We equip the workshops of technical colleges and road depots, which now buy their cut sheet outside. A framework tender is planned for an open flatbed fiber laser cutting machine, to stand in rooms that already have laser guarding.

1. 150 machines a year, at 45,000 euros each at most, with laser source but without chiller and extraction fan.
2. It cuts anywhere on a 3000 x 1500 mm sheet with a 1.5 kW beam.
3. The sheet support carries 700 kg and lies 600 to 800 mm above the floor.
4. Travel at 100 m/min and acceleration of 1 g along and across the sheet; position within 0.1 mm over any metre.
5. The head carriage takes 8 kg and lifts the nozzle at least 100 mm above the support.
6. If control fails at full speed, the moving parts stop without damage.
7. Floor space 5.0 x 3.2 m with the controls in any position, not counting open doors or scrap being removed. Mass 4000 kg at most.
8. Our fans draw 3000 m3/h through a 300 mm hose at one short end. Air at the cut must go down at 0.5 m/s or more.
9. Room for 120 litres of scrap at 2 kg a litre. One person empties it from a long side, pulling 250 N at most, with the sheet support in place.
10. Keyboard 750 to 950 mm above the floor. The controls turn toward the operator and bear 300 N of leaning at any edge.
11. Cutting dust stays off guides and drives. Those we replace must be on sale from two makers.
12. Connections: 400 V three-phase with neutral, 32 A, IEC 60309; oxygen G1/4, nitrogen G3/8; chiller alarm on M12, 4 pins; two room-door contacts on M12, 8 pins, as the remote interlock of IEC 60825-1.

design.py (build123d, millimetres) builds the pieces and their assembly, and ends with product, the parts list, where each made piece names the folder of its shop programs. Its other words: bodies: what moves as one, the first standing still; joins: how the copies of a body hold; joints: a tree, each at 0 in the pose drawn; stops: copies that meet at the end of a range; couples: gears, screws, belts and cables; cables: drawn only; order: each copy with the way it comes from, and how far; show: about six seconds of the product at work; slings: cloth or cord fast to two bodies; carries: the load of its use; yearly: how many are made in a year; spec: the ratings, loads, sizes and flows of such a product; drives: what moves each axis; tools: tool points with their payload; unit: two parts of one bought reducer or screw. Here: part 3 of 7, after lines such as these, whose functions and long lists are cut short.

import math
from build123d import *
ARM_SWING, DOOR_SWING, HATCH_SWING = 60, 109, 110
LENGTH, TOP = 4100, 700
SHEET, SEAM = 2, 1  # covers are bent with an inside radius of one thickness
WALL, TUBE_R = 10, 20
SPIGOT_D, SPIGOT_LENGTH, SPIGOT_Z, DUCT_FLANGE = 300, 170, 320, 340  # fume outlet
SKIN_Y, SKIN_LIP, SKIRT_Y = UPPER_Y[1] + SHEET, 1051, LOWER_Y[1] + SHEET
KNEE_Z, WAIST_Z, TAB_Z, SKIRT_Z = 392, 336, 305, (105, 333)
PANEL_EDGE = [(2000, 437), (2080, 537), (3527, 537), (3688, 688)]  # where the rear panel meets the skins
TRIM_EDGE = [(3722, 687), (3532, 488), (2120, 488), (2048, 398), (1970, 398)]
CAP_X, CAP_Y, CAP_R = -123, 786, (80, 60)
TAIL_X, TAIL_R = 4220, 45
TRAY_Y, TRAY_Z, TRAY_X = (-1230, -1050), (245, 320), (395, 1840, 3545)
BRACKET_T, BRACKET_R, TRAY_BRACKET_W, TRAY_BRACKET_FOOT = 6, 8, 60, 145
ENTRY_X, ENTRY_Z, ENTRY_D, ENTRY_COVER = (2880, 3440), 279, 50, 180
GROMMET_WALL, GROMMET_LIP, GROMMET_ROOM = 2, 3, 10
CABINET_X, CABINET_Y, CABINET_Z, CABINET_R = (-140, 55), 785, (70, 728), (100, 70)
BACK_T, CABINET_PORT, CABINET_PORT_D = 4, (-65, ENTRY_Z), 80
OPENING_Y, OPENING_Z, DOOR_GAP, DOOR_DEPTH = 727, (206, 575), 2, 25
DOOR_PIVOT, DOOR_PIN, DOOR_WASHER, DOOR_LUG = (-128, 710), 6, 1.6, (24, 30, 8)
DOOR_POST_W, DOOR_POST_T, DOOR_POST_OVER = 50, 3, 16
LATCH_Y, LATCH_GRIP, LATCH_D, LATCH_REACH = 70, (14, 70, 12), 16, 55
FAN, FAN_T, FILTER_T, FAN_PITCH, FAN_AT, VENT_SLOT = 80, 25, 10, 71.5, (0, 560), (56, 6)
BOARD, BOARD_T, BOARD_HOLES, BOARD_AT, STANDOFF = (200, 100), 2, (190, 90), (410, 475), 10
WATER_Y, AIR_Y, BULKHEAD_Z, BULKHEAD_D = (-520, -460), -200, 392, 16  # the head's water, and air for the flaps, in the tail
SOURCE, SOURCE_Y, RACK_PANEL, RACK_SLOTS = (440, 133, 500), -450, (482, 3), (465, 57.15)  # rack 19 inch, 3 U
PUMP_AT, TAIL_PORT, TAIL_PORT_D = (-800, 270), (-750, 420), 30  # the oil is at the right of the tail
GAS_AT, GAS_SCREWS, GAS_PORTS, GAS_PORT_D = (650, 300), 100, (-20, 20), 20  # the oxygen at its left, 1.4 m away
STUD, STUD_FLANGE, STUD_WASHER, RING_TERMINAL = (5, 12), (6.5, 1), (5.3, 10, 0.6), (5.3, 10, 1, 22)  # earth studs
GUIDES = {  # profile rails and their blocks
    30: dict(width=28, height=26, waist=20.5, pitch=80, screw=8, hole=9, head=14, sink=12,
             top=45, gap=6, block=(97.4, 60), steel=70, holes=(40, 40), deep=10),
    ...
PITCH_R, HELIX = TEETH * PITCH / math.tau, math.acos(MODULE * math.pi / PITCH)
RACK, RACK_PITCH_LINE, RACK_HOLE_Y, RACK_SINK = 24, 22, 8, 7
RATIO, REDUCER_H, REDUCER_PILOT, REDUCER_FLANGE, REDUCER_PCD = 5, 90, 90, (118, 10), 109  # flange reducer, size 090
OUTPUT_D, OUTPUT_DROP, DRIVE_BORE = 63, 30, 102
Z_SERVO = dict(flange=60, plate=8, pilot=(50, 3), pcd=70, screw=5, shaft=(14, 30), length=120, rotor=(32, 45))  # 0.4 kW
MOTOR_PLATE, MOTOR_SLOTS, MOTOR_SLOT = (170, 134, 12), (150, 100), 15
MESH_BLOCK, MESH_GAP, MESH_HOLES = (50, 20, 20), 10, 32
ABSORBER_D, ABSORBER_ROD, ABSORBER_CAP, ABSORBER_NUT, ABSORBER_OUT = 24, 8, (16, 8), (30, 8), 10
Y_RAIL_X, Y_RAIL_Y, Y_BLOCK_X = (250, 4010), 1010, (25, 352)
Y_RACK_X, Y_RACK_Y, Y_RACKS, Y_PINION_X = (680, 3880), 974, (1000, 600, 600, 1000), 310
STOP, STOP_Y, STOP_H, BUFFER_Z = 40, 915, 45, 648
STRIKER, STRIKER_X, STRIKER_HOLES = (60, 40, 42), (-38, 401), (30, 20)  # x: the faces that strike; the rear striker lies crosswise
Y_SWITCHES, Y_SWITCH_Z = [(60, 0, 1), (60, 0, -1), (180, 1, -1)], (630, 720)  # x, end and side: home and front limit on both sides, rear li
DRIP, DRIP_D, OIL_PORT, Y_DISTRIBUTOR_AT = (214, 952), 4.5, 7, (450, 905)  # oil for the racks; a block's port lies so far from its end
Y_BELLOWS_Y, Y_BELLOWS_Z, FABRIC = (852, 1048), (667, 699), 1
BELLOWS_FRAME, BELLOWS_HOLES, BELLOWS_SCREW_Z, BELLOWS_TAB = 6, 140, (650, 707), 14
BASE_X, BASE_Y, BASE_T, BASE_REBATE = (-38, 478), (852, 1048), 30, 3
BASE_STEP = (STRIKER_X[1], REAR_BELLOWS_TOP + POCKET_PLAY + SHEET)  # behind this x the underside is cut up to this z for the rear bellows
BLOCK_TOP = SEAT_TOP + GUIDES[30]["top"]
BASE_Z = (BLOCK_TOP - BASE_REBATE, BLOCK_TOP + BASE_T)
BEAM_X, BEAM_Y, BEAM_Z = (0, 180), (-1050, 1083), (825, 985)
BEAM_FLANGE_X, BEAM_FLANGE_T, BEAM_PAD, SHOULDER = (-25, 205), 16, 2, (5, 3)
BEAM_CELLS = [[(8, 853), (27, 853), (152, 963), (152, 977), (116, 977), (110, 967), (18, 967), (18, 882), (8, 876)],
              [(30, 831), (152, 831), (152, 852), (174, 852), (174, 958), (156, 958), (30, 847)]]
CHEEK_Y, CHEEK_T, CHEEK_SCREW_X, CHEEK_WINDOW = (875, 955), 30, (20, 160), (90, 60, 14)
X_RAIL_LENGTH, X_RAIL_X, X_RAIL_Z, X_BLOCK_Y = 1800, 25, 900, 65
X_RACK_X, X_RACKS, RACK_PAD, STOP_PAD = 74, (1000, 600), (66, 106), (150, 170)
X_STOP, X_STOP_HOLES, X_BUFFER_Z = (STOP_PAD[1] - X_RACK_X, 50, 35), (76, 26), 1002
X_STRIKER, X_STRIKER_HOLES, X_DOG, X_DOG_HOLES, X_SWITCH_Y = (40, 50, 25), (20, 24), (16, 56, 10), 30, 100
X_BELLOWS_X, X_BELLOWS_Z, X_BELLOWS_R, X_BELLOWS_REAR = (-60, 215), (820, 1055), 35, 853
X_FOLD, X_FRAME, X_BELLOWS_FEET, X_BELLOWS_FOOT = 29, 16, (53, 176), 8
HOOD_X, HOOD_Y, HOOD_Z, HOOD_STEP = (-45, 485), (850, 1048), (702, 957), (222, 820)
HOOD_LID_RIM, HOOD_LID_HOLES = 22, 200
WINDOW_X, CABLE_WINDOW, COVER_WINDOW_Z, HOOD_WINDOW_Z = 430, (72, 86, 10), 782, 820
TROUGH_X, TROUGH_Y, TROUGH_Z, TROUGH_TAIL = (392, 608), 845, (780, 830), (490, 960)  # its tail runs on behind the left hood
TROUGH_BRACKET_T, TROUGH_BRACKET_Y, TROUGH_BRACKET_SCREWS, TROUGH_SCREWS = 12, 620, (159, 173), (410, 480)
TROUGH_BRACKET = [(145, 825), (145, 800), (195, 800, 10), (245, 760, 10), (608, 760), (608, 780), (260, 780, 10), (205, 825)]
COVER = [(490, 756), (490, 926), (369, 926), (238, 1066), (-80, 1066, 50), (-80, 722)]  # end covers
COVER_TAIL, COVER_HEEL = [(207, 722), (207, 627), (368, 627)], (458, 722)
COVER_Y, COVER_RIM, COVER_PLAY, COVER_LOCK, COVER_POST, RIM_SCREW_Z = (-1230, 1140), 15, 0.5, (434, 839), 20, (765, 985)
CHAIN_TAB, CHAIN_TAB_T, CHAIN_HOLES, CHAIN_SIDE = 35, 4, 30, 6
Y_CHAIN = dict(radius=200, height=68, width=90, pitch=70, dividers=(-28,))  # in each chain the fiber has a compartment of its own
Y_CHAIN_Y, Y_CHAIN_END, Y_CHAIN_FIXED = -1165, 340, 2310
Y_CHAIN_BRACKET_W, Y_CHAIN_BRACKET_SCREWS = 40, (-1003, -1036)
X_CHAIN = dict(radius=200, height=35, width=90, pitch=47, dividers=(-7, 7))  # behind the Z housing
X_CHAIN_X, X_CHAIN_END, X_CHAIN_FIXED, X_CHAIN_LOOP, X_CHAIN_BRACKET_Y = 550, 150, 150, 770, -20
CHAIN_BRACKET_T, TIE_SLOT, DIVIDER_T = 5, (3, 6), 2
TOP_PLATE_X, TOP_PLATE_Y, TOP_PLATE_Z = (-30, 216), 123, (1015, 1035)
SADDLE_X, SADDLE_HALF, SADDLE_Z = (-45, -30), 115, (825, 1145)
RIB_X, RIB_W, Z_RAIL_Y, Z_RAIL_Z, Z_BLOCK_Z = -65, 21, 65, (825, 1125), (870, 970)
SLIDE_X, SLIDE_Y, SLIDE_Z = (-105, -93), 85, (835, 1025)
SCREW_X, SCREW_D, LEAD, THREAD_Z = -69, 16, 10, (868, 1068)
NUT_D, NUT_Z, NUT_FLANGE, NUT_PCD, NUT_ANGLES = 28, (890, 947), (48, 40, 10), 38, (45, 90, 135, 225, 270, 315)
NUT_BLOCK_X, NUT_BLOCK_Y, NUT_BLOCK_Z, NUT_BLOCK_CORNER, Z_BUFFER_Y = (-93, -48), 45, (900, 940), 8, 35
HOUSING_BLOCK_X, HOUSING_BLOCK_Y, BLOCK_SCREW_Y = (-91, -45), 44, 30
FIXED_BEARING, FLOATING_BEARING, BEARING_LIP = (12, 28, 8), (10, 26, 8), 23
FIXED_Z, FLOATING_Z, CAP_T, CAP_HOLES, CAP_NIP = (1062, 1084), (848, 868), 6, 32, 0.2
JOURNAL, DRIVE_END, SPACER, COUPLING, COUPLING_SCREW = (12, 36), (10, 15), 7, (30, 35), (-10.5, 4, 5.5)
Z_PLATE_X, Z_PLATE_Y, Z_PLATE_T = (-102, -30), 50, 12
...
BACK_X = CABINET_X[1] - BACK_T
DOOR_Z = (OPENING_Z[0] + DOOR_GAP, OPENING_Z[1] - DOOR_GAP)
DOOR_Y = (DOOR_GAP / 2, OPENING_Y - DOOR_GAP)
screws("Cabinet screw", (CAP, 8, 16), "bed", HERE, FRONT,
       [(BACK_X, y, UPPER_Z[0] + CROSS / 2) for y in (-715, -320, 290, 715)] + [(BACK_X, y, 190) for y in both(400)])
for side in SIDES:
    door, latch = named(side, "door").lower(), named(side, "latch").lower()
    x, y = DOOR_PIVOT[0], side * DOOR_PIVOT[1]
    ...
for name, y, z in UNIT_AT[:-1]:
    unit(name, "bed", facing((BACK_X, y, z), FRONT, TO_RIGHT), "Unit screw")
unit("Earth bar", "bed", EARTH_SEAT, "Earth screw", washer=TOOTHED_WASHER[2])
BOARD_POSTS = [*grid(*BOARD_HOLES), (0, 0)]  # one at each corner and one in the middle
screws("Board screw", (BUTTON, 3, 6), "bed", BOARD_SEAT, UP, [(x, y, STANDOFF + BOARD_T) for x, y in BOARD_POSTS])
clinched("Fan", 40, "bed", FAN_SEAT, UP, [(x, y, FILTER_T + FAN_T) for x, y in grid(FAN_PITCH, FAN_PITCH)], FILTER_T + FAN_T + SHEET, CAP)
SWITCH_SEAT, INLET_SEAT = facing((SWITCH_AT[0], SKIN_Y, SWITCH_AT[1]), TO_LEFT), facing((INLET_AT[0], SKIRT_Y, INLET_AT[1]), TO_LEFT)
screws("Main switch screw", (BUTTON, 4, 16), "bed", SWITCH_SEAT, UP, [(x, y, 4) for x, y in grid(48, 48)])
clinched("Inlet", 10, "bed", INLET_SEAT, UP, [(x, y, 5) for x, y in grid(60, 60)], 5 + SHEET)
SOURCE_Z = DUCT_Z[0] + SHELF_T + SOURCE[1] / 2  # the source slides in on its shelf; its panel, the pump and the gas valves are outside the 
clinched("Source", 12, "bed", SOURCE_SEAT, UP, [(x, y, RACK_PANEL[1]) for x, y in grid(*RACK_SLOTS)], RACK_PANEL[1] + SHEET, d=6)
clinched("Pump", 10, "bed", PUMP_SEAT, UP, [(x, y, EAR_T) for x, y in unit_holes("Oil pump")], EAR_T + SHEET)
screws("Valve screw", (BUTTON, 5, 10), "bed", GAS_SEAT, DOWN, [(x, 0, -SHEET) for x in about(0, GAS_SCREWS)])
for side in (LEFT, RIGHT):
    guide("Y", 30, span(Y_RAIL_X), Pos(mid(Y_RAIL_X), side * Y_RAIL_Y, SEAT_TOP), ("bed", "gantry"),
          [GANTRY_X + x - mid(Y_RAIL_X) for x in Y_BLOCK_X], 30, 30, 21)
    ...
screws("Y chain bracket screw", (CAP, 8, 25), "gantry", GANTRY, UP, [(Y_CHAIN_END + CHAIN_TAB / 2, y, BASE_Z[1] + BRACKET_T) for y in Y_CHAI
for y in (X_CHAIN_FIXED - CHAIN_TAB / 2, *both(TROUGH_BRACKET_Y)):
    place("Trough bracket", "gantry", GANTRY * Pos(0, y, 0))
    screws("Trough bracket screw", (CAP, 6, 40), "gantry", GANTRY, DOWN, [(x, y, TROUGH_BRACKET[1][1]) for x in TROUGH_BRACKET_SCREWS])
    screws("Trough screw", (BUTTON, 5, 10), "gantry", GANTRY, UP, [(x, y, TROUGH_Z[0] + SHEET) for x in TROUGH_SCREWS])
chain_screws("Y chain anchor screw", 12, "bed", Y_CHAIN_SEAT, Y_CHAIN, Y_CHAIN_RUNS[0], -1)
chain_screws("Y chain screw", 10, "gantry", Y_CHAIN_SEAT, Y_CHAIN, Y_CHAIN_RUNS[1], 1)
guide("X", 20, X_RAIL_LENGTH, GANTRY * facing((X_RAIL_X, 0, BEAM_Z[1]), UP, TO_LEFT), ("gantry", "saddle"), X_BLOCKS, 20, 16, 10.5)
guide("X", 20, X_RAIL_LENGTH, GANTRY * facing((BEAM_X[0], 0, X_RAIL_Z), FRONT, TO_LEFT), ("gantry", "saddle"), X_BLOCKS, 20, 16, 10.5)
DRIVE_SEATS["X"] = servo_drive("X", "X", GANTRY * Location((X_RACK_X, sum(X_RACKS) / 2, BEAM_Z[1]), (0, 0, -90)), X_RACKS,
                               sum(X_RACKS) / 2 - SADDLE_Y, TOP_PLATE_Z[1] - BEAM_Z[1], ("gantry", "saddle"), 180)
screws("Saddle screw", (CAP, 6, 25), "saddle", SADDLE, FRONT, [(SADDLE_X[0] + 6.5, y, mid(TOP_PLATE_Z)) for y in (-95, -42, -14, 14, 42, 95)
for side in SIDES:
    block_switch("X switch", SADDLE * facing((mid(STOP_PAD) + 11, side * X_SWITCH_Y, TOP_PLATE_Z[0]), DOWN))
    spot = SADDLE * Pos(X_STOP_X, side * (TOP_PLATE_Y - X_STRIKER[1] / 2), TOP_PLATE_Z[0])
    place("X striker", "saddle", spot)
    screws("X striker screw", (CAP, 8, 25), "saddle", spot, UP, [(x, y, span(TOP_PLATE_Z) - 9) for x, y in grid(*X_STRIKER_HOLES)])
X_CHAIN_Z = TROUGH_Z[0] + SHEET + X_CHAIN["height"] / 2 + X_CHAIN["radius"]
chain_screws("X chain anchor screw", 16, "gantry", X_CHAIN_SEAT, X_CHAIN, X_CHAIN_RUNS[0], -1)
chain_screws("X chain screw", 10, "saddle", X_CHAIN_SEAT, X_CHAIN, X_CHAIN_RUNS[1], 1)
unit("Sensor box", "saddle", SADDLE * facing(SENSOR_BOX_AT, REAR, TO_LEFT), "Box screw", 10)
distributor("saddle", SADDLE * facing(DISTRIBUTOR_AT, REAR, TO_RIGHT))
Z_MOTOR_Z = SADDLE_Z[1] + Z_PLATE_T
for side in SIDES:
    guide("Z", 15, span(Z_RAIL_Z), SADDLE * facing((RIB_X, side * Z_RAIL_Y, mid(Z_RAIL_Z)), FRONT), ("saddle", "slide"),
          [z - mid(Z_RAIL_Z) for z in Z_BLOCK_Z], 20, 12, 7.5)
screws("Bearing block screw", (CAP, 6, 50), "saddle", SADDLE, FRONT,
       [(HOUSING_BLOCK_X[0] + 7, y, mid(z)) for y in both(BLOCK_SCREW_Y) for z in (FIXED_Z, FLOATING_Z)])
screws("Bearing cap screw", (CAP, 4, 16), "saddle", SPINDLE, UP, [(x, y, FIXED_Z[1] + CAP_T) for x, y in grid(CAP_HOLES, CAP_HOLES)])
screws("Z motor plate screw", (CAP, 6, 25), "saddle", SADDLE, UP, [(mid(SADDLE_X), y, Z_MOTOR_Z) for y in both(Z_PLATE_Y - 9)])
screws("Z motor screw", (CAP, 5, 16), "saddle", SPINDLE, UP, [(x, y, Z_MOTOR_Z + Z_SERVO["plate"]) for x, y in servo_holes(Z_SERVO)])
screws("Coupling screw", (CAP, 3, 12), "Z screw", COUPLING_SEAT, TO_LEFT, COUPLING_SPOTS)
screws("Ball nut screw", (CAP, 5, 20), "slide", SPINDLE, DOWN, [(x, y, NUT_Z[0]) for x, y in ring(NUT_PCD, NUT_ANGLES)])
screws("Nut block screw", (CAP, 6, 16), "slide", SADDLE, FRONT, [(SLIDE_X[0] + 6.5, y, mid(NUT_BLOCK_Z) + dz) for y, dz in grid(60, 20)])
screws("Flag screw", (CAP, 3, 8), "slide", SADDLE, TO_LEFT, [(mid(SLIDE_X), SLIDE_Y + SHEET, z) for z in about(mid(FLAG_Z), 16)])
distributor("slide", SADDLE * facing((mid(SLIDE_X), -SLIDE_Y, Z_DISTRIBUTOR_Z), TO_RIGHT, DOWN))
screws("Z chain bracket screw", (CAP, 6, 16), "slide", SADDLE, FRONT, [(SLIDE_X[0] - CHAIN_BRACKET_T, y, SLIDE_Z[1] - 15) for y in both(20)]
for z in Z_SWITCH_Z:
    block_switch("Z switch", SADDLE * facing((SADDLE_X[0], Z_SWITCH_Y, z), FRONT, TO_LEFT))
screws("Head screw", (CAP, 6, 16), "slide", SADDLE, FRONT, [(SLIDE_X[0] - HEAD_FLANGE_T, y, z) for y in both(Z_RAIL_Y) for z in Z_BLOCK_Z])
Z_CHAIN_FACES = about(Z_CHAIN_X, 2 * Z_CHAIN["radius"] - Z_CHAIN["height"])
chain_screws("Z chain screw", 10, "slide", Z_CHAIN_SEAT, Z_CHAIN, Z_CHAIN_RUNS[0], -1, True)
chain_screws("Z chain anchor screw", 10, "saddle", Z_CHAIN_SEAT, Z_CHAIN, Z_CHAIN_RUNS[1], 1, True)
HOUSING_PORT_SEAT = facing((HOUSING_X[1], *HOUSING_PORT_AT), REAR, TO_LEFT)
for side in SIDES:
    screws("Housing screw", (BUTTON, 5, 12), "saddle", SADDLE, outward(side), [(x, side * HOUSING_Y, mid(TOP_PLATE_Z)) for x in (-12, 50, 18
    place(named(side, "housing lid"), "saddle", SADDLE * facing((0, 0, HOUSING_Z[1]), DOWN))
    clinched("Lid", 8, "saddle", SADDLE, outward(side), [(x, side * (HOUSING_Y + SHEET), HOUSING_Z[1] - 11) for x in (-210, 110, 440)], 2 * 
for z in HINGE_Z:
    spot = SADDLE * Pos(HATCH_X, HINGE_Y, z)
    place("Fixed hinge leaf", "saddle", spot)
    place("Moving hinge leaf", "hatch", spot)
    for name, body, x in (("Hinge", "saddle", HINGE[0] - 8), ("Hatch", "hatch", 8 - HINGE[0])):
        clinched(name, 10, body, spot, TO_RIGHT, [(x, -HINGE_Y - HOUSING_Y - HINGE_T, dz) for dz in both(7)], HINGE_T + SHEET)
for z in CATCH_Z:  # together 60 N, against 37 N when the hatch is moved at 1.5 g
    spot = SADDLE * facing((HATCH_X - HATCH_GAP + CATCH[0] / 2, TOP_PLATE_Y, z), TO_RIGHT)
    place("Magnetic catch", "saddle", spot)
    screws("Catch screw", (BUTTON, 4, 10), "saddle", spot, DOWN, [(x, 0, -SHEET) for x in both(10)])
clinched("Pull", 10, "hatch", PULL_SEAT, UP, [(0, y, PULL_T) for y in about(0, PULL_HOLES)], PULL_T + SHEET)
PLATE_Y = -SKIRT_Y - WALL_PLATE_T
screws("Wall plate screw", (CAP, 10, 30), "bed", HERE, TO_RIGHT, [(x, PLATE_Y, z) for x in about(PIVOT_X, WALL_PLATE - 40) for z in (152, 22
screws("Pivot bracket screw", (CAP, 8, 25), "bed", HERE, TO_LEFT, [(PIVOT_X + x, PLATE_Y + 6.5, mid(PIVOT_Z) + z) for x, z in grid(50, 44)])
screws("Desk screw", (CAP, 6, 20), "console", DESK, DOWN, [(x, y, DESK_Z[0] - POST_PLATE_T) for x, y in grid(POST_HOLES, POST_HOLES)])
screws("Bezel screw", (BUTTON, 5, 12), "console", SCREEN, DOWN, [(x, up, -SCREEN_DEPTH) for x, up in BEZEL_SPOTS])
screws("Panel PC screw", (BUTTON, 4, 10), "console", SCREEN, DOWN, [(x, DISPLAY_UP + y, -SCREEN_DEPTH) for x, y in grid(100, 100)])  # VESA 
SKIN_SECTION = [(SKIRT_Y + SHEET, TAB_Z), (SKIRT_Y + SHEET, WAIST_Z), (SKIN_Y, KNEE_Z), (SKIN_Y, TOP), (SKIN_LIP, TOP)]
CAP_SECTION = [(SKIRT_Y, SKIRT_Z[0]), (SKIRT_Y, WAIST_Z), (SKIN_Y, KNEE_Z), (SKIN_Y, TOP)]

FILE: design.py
PANEL_SEAM = [(PANEL_EDGE[0][0], 0), *PANEL_EDGE, (LENGTH, PANEL_EDGE[-1][1])]
CAP_PROFILE = [(0, TOP), (CAP_X, TOP, CAP_R[0]), (CAP_X, SKIRT_Z[0], CAP_R[1]), (0, SKIRT_Z[0])]
TAIL_PROFILE = [(LENGTH, SKIRT_Z[0]), (TAIL_X, SKIRT_Z[0]), (TAIL_X, TOP, TAIL_R), (LENGTH, TOP)]
CABINET_PROFILE = [(CABINET_X[1], CABINET_Z[1]), (CABINET_X[0], CABINET_Z[1], CABINET_R[0]),
                   (CABINET_X[0], CABINET_Z[0], CABINET_R[1]), (CABINET_X[1], CABINET_Z[0])]


def make_left_front_skin():
    with BuildPart() as skin:
        prism(folded(SKIN_SECTION), "x", (SEAM, PANEL_EDGE[1][0]))
        prism(outline(PANEL_SEAM + [(LENGTH, 0)]), "y", (0, SKIN_Y), Mode.SUBTRACT)
        clear("Left front skin", "Skin screw", "Tab screw")
    return skin.part


def make_right_front_skin():
    return mirrored(make_left_front_skin())


def make_left_rear_skin():
    with BuildPart() as skin:
        prism(folded([(SKIN_Y, PANEL_EDGE[1][1]), *SKIN_SECTION[-2:]]), "x", (PANEL_EDGE[1][0] + SEAM, LENGTH - SEAM))
        prism(outline(PANEL_SEAM + [(LENGTH, 0)]), "y", (0, SKIN_Y), Mode.SUBTRACT)
        clear("Left rear skin", "Skin screw")
    return skin.part


def make_right_rear_skin():
    return mirrored(make_left_rear_skin())


def rear_panel(side):
    with BuildPart() as panel:
        prism(folded(SKIN_SECTION[:-1]), "x", (PANEL_EDGE[0][0], LENGTH - SEAM))
        prism(outline(beside(PANEL_SEAM, -SEAM) + [(LENGTH, 0)]), "y", (0, SKIN_Y), Mode.INTERSECT)
        if side == RIGHT:
            mirror(about=Plane.XZ, mode=Mode.REPLACE)
        clear(named(side, "rear panel"), "Skin screw", "Tab screw", "Entry cover screw")
    return panel.part


def make_left_rear_panel():
    return rear_panel(LEFT)


def make_right_rear_panel():
    return rear_panel(RIGHT)


def make_trim():
    with BuildPart() as trim:
        prism(outline(beside(PANEL_SEAM, -SEAM)[2:-1] + TRIM_EDGE), "y", about(0, SHEET))
    return trim.part


def end_band(profile, inner_y):
    """The rolled face of an end cover; its outer edge follows the step of the side."""
    edge = beside(bent(CAP_SECTION), SHEET)
    with BuildPart() as band:
        prism(folded(profile), "y", (inner_y, SKIN_Y))
        prism(outline([(inner_y, SKIRT_Z[0]), *edge, (inner_y, TOP)]), "x", (CAP_X, TAIL_X), Mode.INTERSECT)
    return band.part


def end_side(name, profile):
    with BuildPart() as side:
        prism(folded(CAP_SECTION), "x", (profile[0][0], profile[1][0]))
        prism(outline(bent(profile)), "y", (0, SKIN_Y), Mode.INTERSECT)
        clear(name, "Cap screw")
    return side.part


def make_left_cap_band():
    return end_band(CAP_PROFILE, CAP_Y)


def make_right_cap_band():
    return mirrored(make_left_cap_band())


def make_left_cap_side():
    with BuildPart() as side:
        add(end_side("Left cap side", CAP_PROFILE))
        with Locations(SWITCH_SEAT):
            Hole(12.5 / 2)
        with Locations(INLET_SEAT):
            Hole(56 / 2)
        clear("Left cap side", "Main switch screw")
        clinch("Left cap side", "Inlet screw")
    return side.part


def make_right_cap_side():
    return mirrored(end_side("Left cap side", CAP_PROFILE))


def make_tail_band():
    with BuildPart() as band:
        add(end_band(TAIL_PROFILE, 0))
        mirror(about=Plane.XZ)
        rear = (TAIL_X - SHEET, TAIL_X)
        prism(circle((0, SPIGOT_Z), SPIGOT_D + 2 * SHEET), "x", rear, Mode.SUBTRACT)
        for centre in BULKHEADS:
            prism(circle(centre, BULKHEAD_D + 0.5), "x", rear, Mode.SUBTRACT)
        for centre, d in [(TAIL_PORT, TAIL_PORT_D)] + [((GAS_AT[0] + y, GAS_AT[1]), GAS_PORT_D + 2 * SEAM) for y in GAS_PORTS]:
            prism(circle(centre, d), "x", rear, Mode.SUBTRACT)
        prism(window(about(SOURCE_Y, SOURCE[0] + 3 * SEAM), about(SOURCE_Z, SOURCE[1] + 3 * SEAM), SEAM), "x", rear, Mode.SUBTRACT)
        clear("Tail band", "Valve screw")
        clinch("Tail band", "Source screw", "Pump screw")
    return band.part


def make_left_tail_side():
    return end_side("Left tail side", TAIL_PROFILE)


def make_right_tail_side():
    return mirrored(make_left_tail_side())


def chain_tray(name, x):
    with BuildPart() as tray:
        (outer, inner), (floor, rim) = TRAY_Y, TRAY_Z
        prism(folded([(outer, rim), (outer, floor), (inner, floor), (inner, rim)]), "x", x)
        for at in ENTRY_X:
            prism(circle((at, ENTRY_Z), ENTRY_D), "y", (inner - SHEET, inner), Mode.SUBTRACT)
        clear(name, "Tray screw", "Y chain anchor screw")
    return tray.part


def make_front_tray():
    return chain_tray("Front tray", TRAY_X[:2])


def make_rear_tray():
    return chain_tray("Rear tray", (TRAY_X[1] + SEAM, TRAY_X[2]))


def make_tray_bracket():
    with BuildPart() as bracket:
        prism(folded([(-SKIRT_Y, TRAY_BRACKET_FOOT), (-SKIRT_Y, TRAY_Z[0]), (TRAY_Y[0] + WALL, TRAY_Z[0])], BRACKET_T, BRACKET_R),
              "x", about(0, TRAY_BRACKET_W))
        clear("Tray bracket", "Tray bracket screw")
        tap("Tray bracket", "Tray screw", "Y chain anchor screw")
    return bracket.part


def make_entry_cover():
    with BuildPart() as cover:
        prism(folded([(TRAY_Y[1] + GROMMET_WALL + SEAM, TAB_Z), (-SKIRT_Y - SHEET, TAB_Z), (-SKIRT_Y - SHEET, WAIST_Z - SHEET)]), "x", about(0, ENTRY_COVER))
        clear("Entry cover", "Entry cover screw")
    return cover.part


# ================================================================ cabinet
def make_cabinet_shell():
    with BuildPart() as shell:
        prism(folded(CABINET_PROFILE), "y", both(CABINET_Y - SHEET))
        prism(window(both(OPENING_Y), OPENING_Z, SHEET), "x", (CABINET_X[0], CABINET_X[0] + SHEET), Mode.SUBTRACT)
        with BuildSketch(Plane.XY.offset(CABINET_Z[0])):  # air in under the fan, out at the other end
            with Locations(FAN_AT, *[(FAN_AT[0], -FAN_AT[1] + y) for y in row(2, 140)]), GridLocations(0, 2 * VENT_SLOT[1] - 2, 1, 7):
                SlotOverall(*VENT_SLOT)
        extrude(amount=SHEET, mode=Mode.SUBTRACT)
        clinch("Cabinet shell", "Fan screw")
    return shell.part


def make_cabinet_side():
    with BuildPart() as side:
        prism(outline(CABINET_PROFILE) - circle(CABINET_PORT, CABINET_PORT_D), "y", about(0, SHEET))
    return side.part


def make_cabinet_back():
    with BuildPart() as back:
        block((BACK_X, CABINET_X[1]), both(CABINET_Y - SHEET), (CABINET_Z[0] + SHEET, CABINET_Z[1] - SHEET))
        clear("Cabinet back", "Cabinet screw")
        tap("Cabinet back", "Unit screw", "Earth screw")
        with screw_spots("Cabinet back", "Standoff"):
            Hole(4.2 / 2)
    return back.part


def make_door_post():
    with BuildPart() as post:
        front, rear = CABINET_X[0] + SHEET, CABINET_X[0] + DOOR_DEPTH + DOOR_POST_T
        low, high = OPENING_Z[0] - DOOR_POST_OVER, OPENING_Z[1] + DOOR_POST_OVER
        prism(folded([(front, low), (rear, low), (rear, high), (front, high)], DOOR_POST_T), "y", about(0, DOOR_POST_W))
    return post.part


def make_door_lug():
    with BuildPart() as lug:
        front = CABINET_X[0] + SHEET - DOOR_PIVOT[0]
        block((front, front + DOOR_LUG[0]), about(0, DOOR_LUG[1]), (-DOOR_LUG[2], 0))
        Hole(5 / 2)  # M5
    return lug.part


def make_cabinet_door():
    with BuildPart() as door:
        x, y = span(DOOR_Y) / 2, span(DOOR_Z) / 2
        pan([(x, -y), (x, y), (-x, y), (-x, -y)], DOOR_DEPTH)
        prism(circle((DOOR_PIVOT[1] - mid(DOOR_Y), DOOR_PIVOT[0] - CABINET_X[0]), DOOR_PIN + 0.3), "y", both(y), Mode.SUBTRACT)
        with Locations((LATCH_Y - mid(DOOR_Y), 0)):
            Hole((LATCH_D + 0.3) / 2)
    return door.part


def make_terminal_board():
    with BuildPart() as board:
        with BuildSketch():
            RectangleRounded(*BOARD, 2)
            with Locations(*BOARD_POSTS):
                Circle(3.2 / 2, mode=Mode.SUBTRACT)
        extrude(amount=BOARD_T)
    return board.part


# ================================================================ gantry
def block_ports(size, middle):
    """Where the oil goes into the two end caps of a block."""
    return about(middle, GUIDES[size]["block"][0] - 2 * OIL_PORT)


Y_OIL_X = [block_ports(30, x)[1] for x in Y_BLOCK_X]
BASE_SHOULDER = {RIGHT: Y_RAIL_Y - GUIDES[30]["block"][1] / 2, LEFT: Y_RAIL_Y - GUIDES[30]["block"][1] / 2 - SEAM}  # the right rail is the master


def gantry_base(side):
    name = named(side, "base")
    with BuildPart() as base:
        block(BASE_X, [side * y for y in BASE_Y], BASE_Z)
        block(BASE_X, (side * BASE_SHOULDER[side], side * BASE_Y[1]), (BASE_Z[0], BLOCK_TOP), Mode.SUBTRACT)
        block((BASE_STEP[0], BASE_X[1]), [side * y for y in BASE_Y], (BASE_Z[0], BASE_STEP[1]), Mode.SUBTRACT)
        with Locations((Y_PINION_X, side * (Y_RACK_Y - RACK_PITCH_LINE - PITCH_R), BASE_Z[1])):
            Hole(DRIVE_BORE / 2)
        with Locations(*[(x, side * STOP_Y, BASE_Z[1]) for x, _, on in Y_SWITCHES if on == side]):
            Hole(12.5 / 2)
        with Locations((DRIP[0], side * DRIP[1], BASE_Z[1]), *[(x, side * Y_RAIL_Y, BASE_Z[1]) for x in Y_OIL_X]):
            Hole(DRIP_D / 2)
        sink(name, "Y block screw", "Cheek screw", "Striker screw")
        tap_blind(name, "Motor plate screw", "Mesh block screw", "Hood screw", "Y bellows screw", "Distributor screw", "Y chain bracket screw")
    return base.part


def make_left_base():
    return gantry_base(LEFT)


def make_right_base():
    return gantry_base(RIGHT)


def make_striker():
    with BuildPart() as striker:
        Box(*STRIKER, align=UNDER)
        tap_blind("Striker", "Striker screw")
    return striker.part


def make_cheek():
    with BuildPart() as cheek:
        z = (BASE_Z[1], BEAM_Z[0])
        block(BEAM_FLANGE_X, about(0, CHEEK_T), z)
        prism(window(about(mid(BEAM_X), CHEEK_WINDOW[0]), about(mid(z), CHEEK_WINDOW[1]), CHEEK_WINDOW[2]), "y", about(0, CHEEK_T), Mode.SUBTRACT)
        tap_blind("Cheek", "Cheek screw", "Beam screw")
    return cheek.part


def beam_section(stock=0):
    """The extrusion's outline; stock is what the mill takes off the seats of rails and rack."""
    (front, rear), (low, high), (toe, heel) = BEAM_X, BEAM_Z, BEAM_FLANGE_X
    half, (width, rise), lip = GUIDES[20]["width"] / 2, SHOULDER, BEAM_Z[0] + BEAM_FLANGE_T
    face, roof, seat, edge, ledge = front + BEAM_PAD, high - BEAM_PAD, high + stock, X_RAIL_X + half, X_RAIL_Z - half
    return [(toe, low), (heel, low), (heel, lip), (rear, lip), (rear, roof),
            (STOP_PAD[1], roof), (STOP_PAD[1], seat), (STOP_PAD[0], seat), (STOP_PAD[0], roof),
            (RACK_PAD[1], roof), (RACK_PAD[1], seat), (X_RACK_X + stock, seat), (X_RACK_X + stock, high + rise), (RACK_PAD[0], high + rise), (RACK_PAD[0], roof),
            (edge + width, roof), (edge + width, high + rise), (edge - stock, high + rise), (edge - stock, seat),
            (X_RAIL_X - half, seat), (X_RAIL_X - half, roof), (face, roof),
            (face, X_RAIL_Z + half), (front - stock, X_RAIL_Z + half), (front - stock, ledge + stock), (front - rise, ledge + stock),
            (front - rise, ledge - width), (face, ledge - width), (face, lip), (toe, lip)]


def make_beam():
    with BuildPart() as beam:
        prism(outline(beam_section()), "y", BEAM_Y)
        for cell in BEAM_CELLS:
            prism(outline(cell), "y", BEAM_Y, Mode.SUBTRACT)
        tap("Beam", "X rail screw", "X rack screw")
        tap_blind("Beam", "X stop screw", "X dog screw", "Trough bracket screw", "Cover wall screw")
        ream("Beam", "X rack dowel")
        clear("Beam", "Beam screw")
    return beam.part


def make_x_stop():
    with BuildPart() as stop:
        Box(*X_STOP, align=ON)
        sink("X stop", "X stop screw")
        prism(circle((0, X_BUFFER_Z - BEAM_Z[1]), ABSORBER_D), "y", about(0, X_STOP[1]), Mode.SUBTRACT)  # M24 x 1.5
    return stop.part

def make_x_striker():
    with BuildPart() as striker:
        Box(*X_STRIKER, align=UNDER)
        tap_blind("X striker", "X striker screw")
    return striker.part


def make_x_dog():
    with BuildPart() as dog:
        Box(*X_DOG, align=ON)
        sink("X dog", "X dog screw")
    return dog.part


def make_motor_plate():
    with BuildPart() as plate:
        with BuildSketch():
            RectangleRounded(*MOTOR_PLATE[:2], 6)
            with GridLocations(*MOTOR_SLOTS, 2, 2):  # slots to set the mesh
                SlotOverall(MOTOR_SLOT, CLEARANCE[8], rotation=90, mode=Mode.SUBTRACT)
        extrude(amount=-MOTOR_PLATE[2])
        bore(REDUCER_PILOT, (-MOTOR_PLATE[2], 0), (0, LEAD_IN))
        sink("Motor plate", "Reducer screw")
        tap_blind("Motor plate", "Mesh screw")
    return plate.part


def make_mesh_block():
    with BuildPart() as lug:
        Box(*MESH_BLOCK, align=ON)
        clear("Mesh block", "Mesh block screw", "Mesh screw")
    return lug.part


def make_left_hood():
    with BuildPart() as hood:
        (front, rear), (inner, outer), (low, high), knee = HOOD_X, HOOD_Y, HOOD_Z, 2 * SHEET
        prism(folded([(front, outer), (front, inner), (rear, inner), (rear, outer)]), "z", (low, high - SHEET))
        block((front, HOOD_STEP[0]), HOOD_Y, (HOOD_STEP[1], high), Mode.SUBTRACT)
        block(HOOD_X, (inner, inner + 2 * knee), (high - knee, high), Mode.SUBTRACT)  # clears the lid's bend
        prism(cable_window(HOOD_WINDOW_Z), "y", HOOD_Y, Mode.SUBTRACT)
        for y in about(mid(Y_BELLOWS_Y), BELLOWS_HOLES):  # the bellows come off with the hood in place
            block(HOOD_X, about(y, BELLOWS_TAB + 2 * SEAM), (low, BASE_Z[1] + SEAM), Mode.SUBTRACT)
        clear("Left hood", "Hood screw")
        clinch("Left hood", "Hood lid screw")
    return hood.part


def make_right_hood():
    return mirrored(make_left_hood())


def make_hood_lid():
    with BuildPart() as lid:  # the Y drive lifts out under it
        inner, top = HOOD_Y[0] - SHEET, HOOD_Z[1]
        prism(folded([(HOOD_Y[1], top), (inner, top), (inner, top - HOOD_LID_RIM)]), "x", about(0, HOOD_X[1] - HOOD_STEP[0]))
        clear("Hood lid", "Hood lid screw")
    return lid.part


def cable_window(z):
    width, height, radius = CABLE_WINDOW
    return window(about(WINDOW_X, width), about(z, height), radius)


def make_trough():
    with BuildPart() as trough:
        (front, rear), (floor, rim) = TROUGH_X, TROUGH_Z
        prism(folded([(front, rim), (front, floor), (rear, floor), (rear, rim)]), "y", (-TROUGH_Y, TROUGH_TAIL[1]))
        block((front, TROUGH_TAIL[0]), (TROUGH_Y, TROUGH_TAIL[1]), TROUGH_Z, Mode.SUBTRACT)
        clear("Trough", "Trough screw", "X chain anchor screw")
    return trough.part


def make_trough_bracket():
    with BuildPart() as bracket:
        prism(outline(TROUGH_BRACKET), "y", about(0, TROUGH_BRACKET_T))
        clear("Trough bracket", "Trough bracket screw")
        tap_blind("Trough bracket", "Trough screw", "X chain anchor screw")
    return bracket.part


COVER_BAND = beside(COVER, SHEET + COVER_PLAY)


def make_cover_wall():
    with BuildPart() as wall:
        prism(outline(bent(COVER_BAND) + [(COVER_HEEL[0] - SHEET, COVER_HEEL[1])]) - cable_window(COVER_WINDOW_Z), "y", about(0, SHEET))
        clear("Cover wall", "Cover wall screw")
        clinch("Cover wall", "X bellows anchor screw")
    return wall.part


def cover_depth(side):
    """From the wall's outer face to the lid's inner one."""
    return (BEAM_Y[side > 0] + side * SHEET, COVER_Y[side > 0] - side * SHEET)


def cover_band(side):
    with BuildPart() as band:
        prism(folded(COVER_BAND), "y", cover_depth(side))
        clinch(named(side, "cover band"), "Rim screw")
    return band.part


def make_left_cover_band():
    return cover_band(LEFT)


def make_right_cover_band():
    return cover_band(RIGHT)


def round_post(name, d, length, screw):
    with BuildPart() as post:
        Cylinder(d / 2, length, align=UNDER)
        tap_blind(name, screw)
    return post.part


def make_left_cover_post():
    return round_post("Left cover post", COVER_POST, span(cover_depth(LEFT)), "Cover lid screw")


def make_right_cover_post():
    return round_post("Right cover post", COVER_POST, span(cover_depth(RIGHT)), "Cover lid screw")


def cover_lid(side, foot):
    with BuildPart() as lid:
        prism(outline(bent(COVER) + foot), "y", about(0, SHEET))
        clear(named(side, "cover lid"), "Cover lid screw")
    return lid.part


def make_left_cover_lid():
    return cover_lid(LEFT, [COVER_HEEL])


def make_right_cover_lid():
    return cover_lid(RIGHT, COVER_TAIL)


def make_cover_rim():
    with BuildPart() as rim:
        prism(folded(COVER), "y", about(0, COVER_RIM))
        clear("Cover rim", "Rim screw")
    return rim.part


def make_tail_rim():
    with BuildPart() as rim:
        (x, top), (_, low), inside = *COVER_TAIL[:2], cover_depth(RIGHT)[1]
        block((x, x + SHEET), (inside, inside + COVER_RIM), (low, top))
    return rim.part


def make_y_chain_bracket():
    with BuildPart() as bracket:  # it lies on the right base, and reaches out under the cover's wall
        ends = (Y_CHAIN_Y - Y_CHAIN["width"] / 2, Y_CHAIN_BRACKET_SCREWS[0] + 2 * BRACKET_T)
        prism(window(about(Y_CHAIN_END + CHAIN_TAB / 2, Y_CHAIN_BRACKET_W), ends, 3), "z", (BASE_Z[1], BASE_Z[1] + BRACKET_T))
        clear("Y chain bracket", "Y chain bracket screw")
        tap("Y chain bracket", "Y chain screw")
    return bracket.part


# ================================================================ saddle and Z unit
X_OIL = [spot for side in SIDES for near, far in [block_ports(20, X_BLOCK_Y)] for spot in ((X_RAIL_X, side * far), (FRONT_BLOCK_OIL_X, side * near))]


def make_top_plate():
    with BuildPart() as plate:
        block(TOP_PLATE_X, both(TOP_PLATE_Y), TOP_PLATE_Z)
        with Locations((X_RACK_X + RACK_PITCH_LINE + PITCH_R, 0, TOP_PLATE_Z[1])):
            Hole(DRIVE_BORE / 2)
        with Locations(*[(x, y, TOP_PLATE_Z[1]) for x, y in (*X_OIL, X_DRIP)]):
            Hole(DRIP_D / 2)
        sink("Top plate", "X block screw", "X striker screw")
        tap_blind("Top plate", "Motor plate screw", "Mesh block screw", "Saddle screw", "Housing screw", "X switch screw")
    return plate.part


def make_saddle_plate():
    with BuildPart() as plate:
        block(SADDLE_X, both(SADDLE_HALF), SADDLE_Z)
        for side in SIDES:  # a rib under each rail, with a shoulder on its inner side
            inner, edge = side * (Z_RAIL_Y - RIB_W / 2), side * (Z_RAIL_Y - GUIDES[15]["width"] / 2)
            block((RIB_X, SADDLE_X[0]), about(side * Z_RAIL_Y, RIB_W), SADDLE_Z)
            block((RIB_X - SHOULDER[1], RIB_X), (inner, edge), SADDLE_Z)
        sink("Saddle plate", "X block screw", "Saddle screw")
        tap("Saddle plate", "Bearing block screw")
        tap_blind("Saddle plate", "Z rail screw", "Z switch screw", "Z motor plate screw", "Box screw", "Distributor screw")
    return plate.part


def make_x_chain_bracket():
    with BuildPart() as bracket:  # a gusset on the housing's back
        wall, (near, far), tab = HOUSING_X[1], about(X_CHAIN_X, X_CHAIN["width"]), X_CHAIN_END - CHAIN_TAB
        seat = X_CHAIN_Z + X_CHAIN["radius"] + X_CHAIN["height"] / 2
        prism(outline([(wall, X_CHAIN_BRACKET_Y), (near, X_CHAIN_BRACKET_Y, 3), (far, tab, 3), (far, X_CHAIN_END, 3), (wall, X_CHAIN_END, 3)]), "z", (seat, seat + CHAIN_BRACKET_T))
        tap("X chain bracket", "X chain screw")
    return bracket.part


def about_screw(pair):
    return [x - SCREW_X for x in pair]


def make_fixed_bearing_block():
    with BuildPart() as housing:
        top = FIXED_Z[1] - CAP_NIP  # the cap bears on the outer rings
        block(about_screw(HOUSING_BLOCK_X), both(HOUSING_BLOCK_Y), (FIXED_Z[0], top))
        disc(BEARING_LIP, FIXED_Z, Mode.SUBTRACT)
        bore(FIXED_BEARING[1], (THREAD_Z[1], top), (0, LEAD_IN))
        sink("Fixed bearing block", "Bearing block screw")
        tap_blind("Fixed bearing block", "Bearing cap screw")
    return housing.part


def make_floating_bearing_block():
    with BuildPart() as housing:
        block(about_screw(HOUSING_BLOCK_X), both(HOUSING_BLOCK_Y), FLOATING_Z)
        disc(BEARING_LIP, FLOATING_Z, Mode.SUBTRACT)
        bore(FLOATING_BEARING[1], (FLOATING_Z[1] - FLOATING_BEARING[2] - 1, FLOATING_Z[1]), (0, LEAD_IN))  # 1 for the screw to grow
        sink("Floating bearing block", "Bearing block screw")
    return housing.part


def make_bearing_cap():
    with BuildPart() as cap:
        with BuildSketch(Plane.XY.offset(FIXED_Z[1])):
            RectangleRounded(CAP_HOLES + 2 * CAP_T, CAP_HOLES + 2 * CAP_T, CAP_T)
            Circle(BEARING_LIP / 2, mode=Mode.SUBTRACT)
        extrude(amount=CAP_T)
        clear("Bearing cap", "Bearing cap screw")
    return cap.part


def make_z_motor_plate():
    with BuildPart() as plate:
        z = (SADDLE_Z[1], Z_MOTOR_Z)
        block(about_screw(Z_PLATE_X), both(Z_PLATE_Y), z)
        bore(Z_SERVO["pilot"][0], z, (0, LEAD_IN))
        clear("Z motor plate", "Z motor plate screw")
        tap("Z motor plate", "Z motor screw")
    return plate.part


def make_nut_block():
    with BuildPart() as holder:
        block(about_screw(NUT_BLOCK_X), both(NUT_BLOCK_Y), NUT_BLOCK_Z)
        chamfer(holder.edges().filter_by(Axis.Z).group_by(Axis.X)[0].sort_by(Axis.Y)[0], NUT_BLOCK_CORNER)  # the nut's oil line passes here
        bore(NUT_D, NUT_BLOCK_Z, (LEAD_IN, 0))
        tap_blind("Nut block", "Ball nut screw", "Nut block screw")
        for buffer in ("Upper Z buffer", "Lower Z buffer"):
            with screw_spots("Nut block", buffer):
                blind_thread(4, 10)
    return holder.part


def make_z_slide():
    with BuildPart() as slide:
        block(SLIDE_X, both(SLIDE_Y), SLIDE_Z)
        sink("Z slide", "Z block screw", "Nut block screw")
        tap("Z slide", "Head screw", "Z chain bracket screw")
        tap_blind("Z slide", "Flag screw", "Distributor screw")
    return slide.part


def make_z_flag():
    with BuildPart() as flag:  # its face passes 2 in front of the switches
        outer = SLIDE_Y + SHEET
        prism(folded([(FLAG_END, outer - FLAG_FACE), (FLAG_END, outer), (SLIDE_X[0], outer)]), "z", FLAG_Z)
        clear("Z flag", "Flag screw")
    return flag.part


def make_z_chain_bracket():
    with BuildPart() as bracket:
        x, foot, knee = Z_CHAIN_FACES[0], SLIDE_X[0] - CHAIN_BRACKET_T, Z_CHAIN_ENDS[0] - CHAIN_TAB - 5
        prism(folded([(x, Z_CHAIN_ENDS[0]), (x, knee), (foot, knee - (foot - x)), (foot, SLIDE_Z[1] - 30)], CHAIN_BRACKET_T), "y", about(0, Z_CHAIN["width"]))
        clear("Z chain bracket", "Z chain bracket screw")
        tap("Z chain bracket", "Z chain screw")
    return bracket.part


# ================================================================ Z housing
NOSE = [(HOUSING_X[0] + HOUSING_CHAMFER, HOUSING_Y), (HOUSING_X[0], HOUSING_Y - HOUSING_CHAMFER)]
NOSE += [(x, -y) for x, y in NOSE[::-1]]
WALL_TOP = HOUSING_Z[1] - 2 * SHEET


def housing_side(side):
    name, (front, rear), low = named(side, "housing side"), HOUSING_X, HOUSING_Z[0]
    jamb, brow, lintel = HATCH_X + HATCH_GAP, HATCH_TOP + HATCH_GAP, TOP_PLATE_Z[0]
    heel, near, far = HOOD_X[0] - 5, X_BELLOWS_X[0] + X_FRAME, X_BELLOWS_X[1] - X_FRAME
    with BuildPart() as wall:
        prism(folded([(rear, HOUSING_Y), *NOSE[:2], (front, 0)]), "z", (low, WALL_TOP))
        prism(outline([(rear, WALL_TOP), (front, WALL_TOP), (front, brow), (jamb, brow), (jamb, low), (heel, low), (heel, SADDLE_Z[0]),
                       (near, SADDLE_Z[0]), (near, lintel), (far, lintel), (far, X_BELLOWS_REAR), (HOUSING_NECK[0], X_BELLOWS_REAR), HOUSING_NECK, (rear, HOUSING_CHIN)]),
              "y", (0, HOUSING_Y), Mode.INTERSECT)
        if side == RIGHT:
            mirror(about=Plane.XZ, mode=Mode.REPLACE)
        clear(name, "Housing screw", "Catch screw")
        clinch(name, "Lid screw", "Hinge screw", "X bellows screw")
    return wall.part


def make_left_housing_side():
    return housing_side(LEFT)


def make_right_housing_side():
    return housing_side(RIGHT)


def make_housing_back():
    with BuildPart() as back:
        (x, z), rear = HOUSING_NECK, HOUSING_X[1]
        prism(folded([(x, TOP_PLATE_Z[1] + 5), (x, z), (rear, HOUSING_CHIN), (rear, WALL_TOP)]), "y", both(TOP_PLATE_Y))
        with BuildSketch(Plane(HOUSING_PORT_SEAT)):
            RectangleRounded(*HOUSING_PORT)  # cables come in here
        extrude(amount=-SHEET, mode=Mode.SUBTRACT)
        for y in about(0, CHAIN_HOLES):  # for the driver to reach the chain's end
            prism(circle((y, Z_CHAIN_ENDS[1] - CHAIN_TAB / 2), 14), "x", (rear - SHEET, rear), Mode.SUBTRACT)
    return back.part


def make_chain_bridge():
    with BuildPart() as bridge:
        block((Z_CHAIN_FACES[1] - CHAIN_BRACKET_T, Z_CHAIN_FACES[1]), both(TOP_PLATE_Y), (Z_CHAIN_ENDS[1] - CHAIN_TAB - 5, Z_CHAIN_ENDS[1]))
        tap("Chain bridge", "Z chain anchor screw")
    return bridge.part


def housing_lid(side):
    """One half, upside down: it comes off sideways while the chain stays."""
    with BuildPart() as lid:
        walls = [(HOUSING_X[1] + SEAM, HOUSING_Y), *NOSE, (HOUSING_X[1] + SEAM, -HOUSING_Y)]
        pan(beside(walls[-1:] + walls + walls[:1], -SHEET)[1:-1], LID_RIM)
        with BuildSketch():
            with Locations((Z_CHAIN_X, 0)), GridLocations(2 * Z_CHAIN["radius"], 0, 2, 1):
                RectangleRounded(Z_CHAIN["height"] + 8, Z_CHAIN["width"] + 8, 3)
        extrude(amount=SHEET, mode=Mode.SUBTRACT)
        block(both(span(HOUSING_X)), (-side * SEAM / 2, side * 2 * HOUSING_Y), (0, LID_RIM), Mode.SUBTRACT)
        clear(named(side, "housing lid"), "Lid screw")
    return lid.part


def make_left_housing_lid():
    return housing_lid(LEFT)


def make_right_housing_lid():
    return housing_lid(RIGHT)


def make_hatch():
    with BuildPart() as hatch:
        x = HATCH_X - HATCH_GAP
        prism(folded([(x, HOUSING_Y - HATCH_RETURN), (x, HOUSING_Y), *NOSE, (x, -HOUSING_Y)]), "z", (HOUSING_Z[0], HATCH_TOP - HATCH_GAP))
        prism(window(about(0, WINDOW_W - 8), about(mid(WINDOW_Z), span(WINDOW_Z) - 8), SHEET), "x", (HOUSING_X[0], HOUSING_X[0] + SHEET), Mode.SUBTRACT)
        clinch("Hatch", "Hatch screw", "Pull screw")
    return hatch.part


FASCIA_X = (HOUSING_X[0] - FASCIA_T, HOUSING_X[0])


def make_brow_fascia():
    with BuildPart() as fascia:
        block(FASCIA_X, both(FASCIA_Y), (HATCH_TOP + HATCH_GAP, HOUSING_Z[1] - LID_RIM))
    return fascia.part


def make_hatch_fascia():
    with BuildPart() as fascia:
        block(FASCIA_X, both(FASCIA_Y), (HOUSING_Z[0], HATCH_TOP - HATCH_GAP))
        prism(window(about(0, WINDOW_W + 0.6), about(mid(WINDOW_Z), span(WINDOW_Z) + 0.6), 3), "x", FASCIA_X, Mode.SUBTRACT)
    return fascia.part


def make_hatch_window():
    with BuildPart() as pane:  # laser filter
        prism(window(about(0, WINDOW_W), WINDOW_Z, 3), "x", FASCIA_X)
    return pane.part


# ================================================================ console
def make_wall_plate():
    with BuildPart() as plate:
        prism(window(about(0, WALL_PLATE), WALL_PLATE_Z, WALL_PLATE_T), "y", (0, WALL_PLATE_T))
        clear("Wall plate", "Wall plate screw")
        sink("Wall plate", "Pivot bracket screw")
    return plate.part


def stop_groove():
    """The first and last angle of the groove's middle line; its ends stop the pin."""
    play = math.degrees((GROOVE[0] - PIN_D) / 2 / PIN_R)
    return (-90 - ARM_SWING + play, -90 - play)


def make_pivot_bracket():
    with BuildPart() as bracket:
        with BuildSketch(Plane.XY.offset(PIVOT_Z[0])) as plan:
            Circle(PIVOT_D / 2)
            Rectangle(PIVOT_NECK, PLATE_Y - PIVOT_Y, align=(Align.CENTER, Align.MIN))
            fillet(plan.vertices().group_by(Axis.Y)[-2], 12)
        extrude(amount=span(PIVOT_Z))
        bore(BUSH[1], PIVOT_Z)
        with BuildSketch(Plane.XY.offset(PIVOT_Z[1])):
            SlotArc(CenterArc((0, 0), PIN_R, stop_groove()[0], span(stop_groove()), mode=Mode.PRIVATE), GROOVE[0])
        extrude(amount=-GROOVE[1], mode=Mode.SUBTRACT)
        prism(circle((0, mid(PIVOT_Z)), 8), "x", (0, PIVOT_D), Mode.SUBTRACT)  # M8
        prism(circle((0, mid(PIVOT_Z)), CLEARANCE[8]), "x", (BUSH[0], PIVOT_D), Mode.SUBTRACT)
        tap_blind("Pivot bracket", "Pivot bracket screw")
    return bracket.part


JOURNAL_GROOVE = -span(PIVOT_Z) - 2 * BUSH_FLANGE[1] - 0.1
JOURNAL_END = -span(PIVOT_Z) - 2 * BUSH_FLANGE[1] - 8


def make_journal():
    with BuildPart() as journal:
        r, (flange, thick), inner = (BUSH[0] - JOURNAL_PLAY) / 2, JOURNAL_FLANGE, JOURNAL_BORE / 2
        turned([(inner, JOURNAL_END), (r - 1, JOURNAL_END), (r, JOURNAL_END + 1), (r, 0), (flange / 2, 0), (flange / 2, thick), (inner, thick)])
        low = JOURNAL_GROOVE - CIRCLIP[2]
        turned([(CIRCLIP[0] / 2, low), (flange / 2, low), (flange / 2, JOURNAL_GROOVE), (CIRCLIP[0] / 2, JOURNAL_GROOVE)], Mode.SUBTRACT)  # DIN 471 40
        with Locations((0, -PIN_R)):
            Hole(PIN_D / 2)
    return journal.part


def make_elbow_leg():
    with BuildPart() as leg:
        half = ELBOW / 2
        box_tube(ELBOW, ELBOW, ELBOW_WALL, ELBOW_R, (-half, ELBOW_LEG))
        prism(outline([(-half, -half), (half, half), (-half, half)]), "y", both(half), Mode.SUBTRACT)
    return leg.part


def square_tube(length):
    with BuildPart() as tube:
        box_tube(ARM, ARM, ARM_WALL, 2 * ARM_WALL, (0, length))
    return tube.part


def make_arm():
    return square_tube(PIVOT_Y - POST_Y - 2 * ELBOW_LEG)


def make_post():
    return square_tube(DESK_Z[0] - POST_PLATE_T - ARM_Z - ELBOW_LEG)


def post_plate(name, width, holes):
    with BuildPart() as plate:
        with BuildSketch():
            RectangleRounded(POST_PLATE, width, POST_PLATE_T)
            Circle(POST_BORE / 2, mode=Mode.SUBTRACT)
        extrude(amount=POST_PLATE_T)
        holes(name, "Desk screw")
    return plate.part


def make_post_plate():
    return post_plate("Post plate", POST_PLATE, clear)


def make_desk_doubler():
    return post_plate("Desk doubler", 2 * (DESK_Y - SHEET), tap)  # from cheek to cheek: it carries the desk


def screen_meets(z, back):
    """Where a plane so far behind the screen's face meets a level."""
    return (on_screen((z - on_screen(0, back)[1]) / math.cos(math.radians(LEAN)), back)[0], z)


DESK_TOP = [on_screen(-SEAM, 0), (*screen_meets(DESK_Z[1], 0), COVE_R), (DESK_X, DESK_Z[1]), (DESK_X, DESK_Z[0])]
DESK_BACK = [(DESK_X + SHEET, DESK_Z[0]), (*screen_meets(DESK_Z[0], SCREEN_DEPTH), HEEL_R),
             (*on_screen(SCREEN_H, SCREEN_DEPTH), CROWN_R), on_screen(SCREEN_H, BEZEL_T)]


def make_desk_top():
    with BuildPart() as top:
        prism(folded(DESK_TOP), "y", both(DESK_Y - SHEET))
        prism(circle(KEYBOARD_LEAD, KEYBOARD_HOLE), "z", DESK_Z, Mode.SUBTRACT)
    return top.part


def make_desk_back():
    with BuildPart() as back:
        prism(folded(DESK_BACK), "y", both(DESK_Y - SHEET))
        prism(circle((0, 0), POST_BORE), "z", DESK_Z, Mode.SUBTRACT)
        clear("Desk back", "Desk screw", "Bezel screw", "Panel PC screw")
    return back.part


def desk_cheek(sockets):
    with BuildPart() as cheek:
        prism(outline(bent(DESK_TOP) + DESK_BACK[1:] + [on_screen(-SEAM, BEZEL_T)]), "y", about(0, SHEET))
        for up in sockets:
            prism(circle(on_screen(up, SOCKET_BACK), SOCKET_D + 0.3), "y", about(0, SHEET), Mode.SUBTRACT)
    return cheek.part


def make_left_desk_cheek():
    return desk_cheek(())


def make_right_desk_cheek():
    return desk_cheek(SOCKET_UP)


def make_bezel():
    with BuildPart() as bezel:
        with BuildSketch():
            Rectangle(2 * DESK_Y, SCREEN_H, align=(Align.CENTER, Align.MIN))
            with Locations((0, DISPLAY_UP)):
                RectangleRounded(*DISPLAY, SHEET, mode=Mode.SUBTRACT)
            with Locations((0, BUTTON_UP)), GridLocations(BUTTON_PITCH, 0, 3, 1):
                Circle(BUTTON_HOLE / 2, mode=Mode.SUBTRACT)  # IEC 60947-5-1, size 22
        extrude(amount=-BEZEL_T)
    return bezel.part


def make_bezel_post():
    return round_post("Bezel post", BEZEL_POST_D, SCREEN_DEPTH - BEZEL_T - SHEET, "Bezel screw")

# ================================================================ bought: fasteners
def make_screw(name):
    kind, d, length = SCREWS[name]
    head, height, key = HEADS[kind][d]
    r, tip = head / 2, 0.4 * THREAD[d]
    crown = [(r, 0.9 * height), (r - 0.1 * height, height)] if kind == CAP else [(r, 0.15 * height), (0.78 * r, 0.7 * height), (0.45 * r, height)]
    with BuildPart() as screw:
        turned([(0, -length), (d / 2 - tip, -length), (d / 2, tip - length), (d / 2, 0), (r, 0), *crown, (0, height)])
        prism(hexagon(key), "z", (0.45 * height, height), Mode.SUBTRACT)
    return screw.part


def make_nut(d, flats, height):
    with BuildPart() as nut:
        prism(hexagon(flats) - circle((0, 0), d), "z", (0, height))
    return nut.part


def make_ring(inner, outer, height):
    with BuildPart() as washer:
        Cylinder(outer / 2, height, align=ON)
        Hole(inner / 2)
    return washer.part


def make_clinch_nut(d=4):
    with BuildPart() as nut:
        disc(CLINCH_SHANK[d][0], (-CLINCH_SHANK[d][1], 0))
        disc(CLINCH_BODY[d][0], (0, CLINCH_BODY[d][1]))
        Hole(d / 2)
    return nut.part


def make_bearing_nut():
    with BuildPart() as nut:
        with BuildSketch():
            Rectangle(19, 19)
            Circle(22.5 / 2, mode=Mode.INTERSECT)
            Circle(JOURNAL[0] / 2, mode=Mode.SUBTRACT)
        extrude(amount=7)
        prism(Pos(0, 3.5) * hexagon(2), "x", (7.5, 9.5), Mode.SUBTRACT)  # socket of the locking screw
    return nut.part


def make_earth_stud():
    with BuildPart() as stud:  # ISO 13918 PT
        disc(STUD_FLANGE[0], (0, STUD_FLANGE[1]))
        disc(STUD[0], (0, STUD[1]))
    return stud.part


def make_ring_terminal():
    hole, eye, thick, length = RING_TERMINAL
    with BuildPart() as lug:
        disc(eye, (0, thick))
        block((0, length), about(0, eye / 2), (0, thick))
        prism(circle((0, 3.2), 6), "x", (length / 2, length))  # crimp barrel
        Hole(hole / 2)
    return lug.part
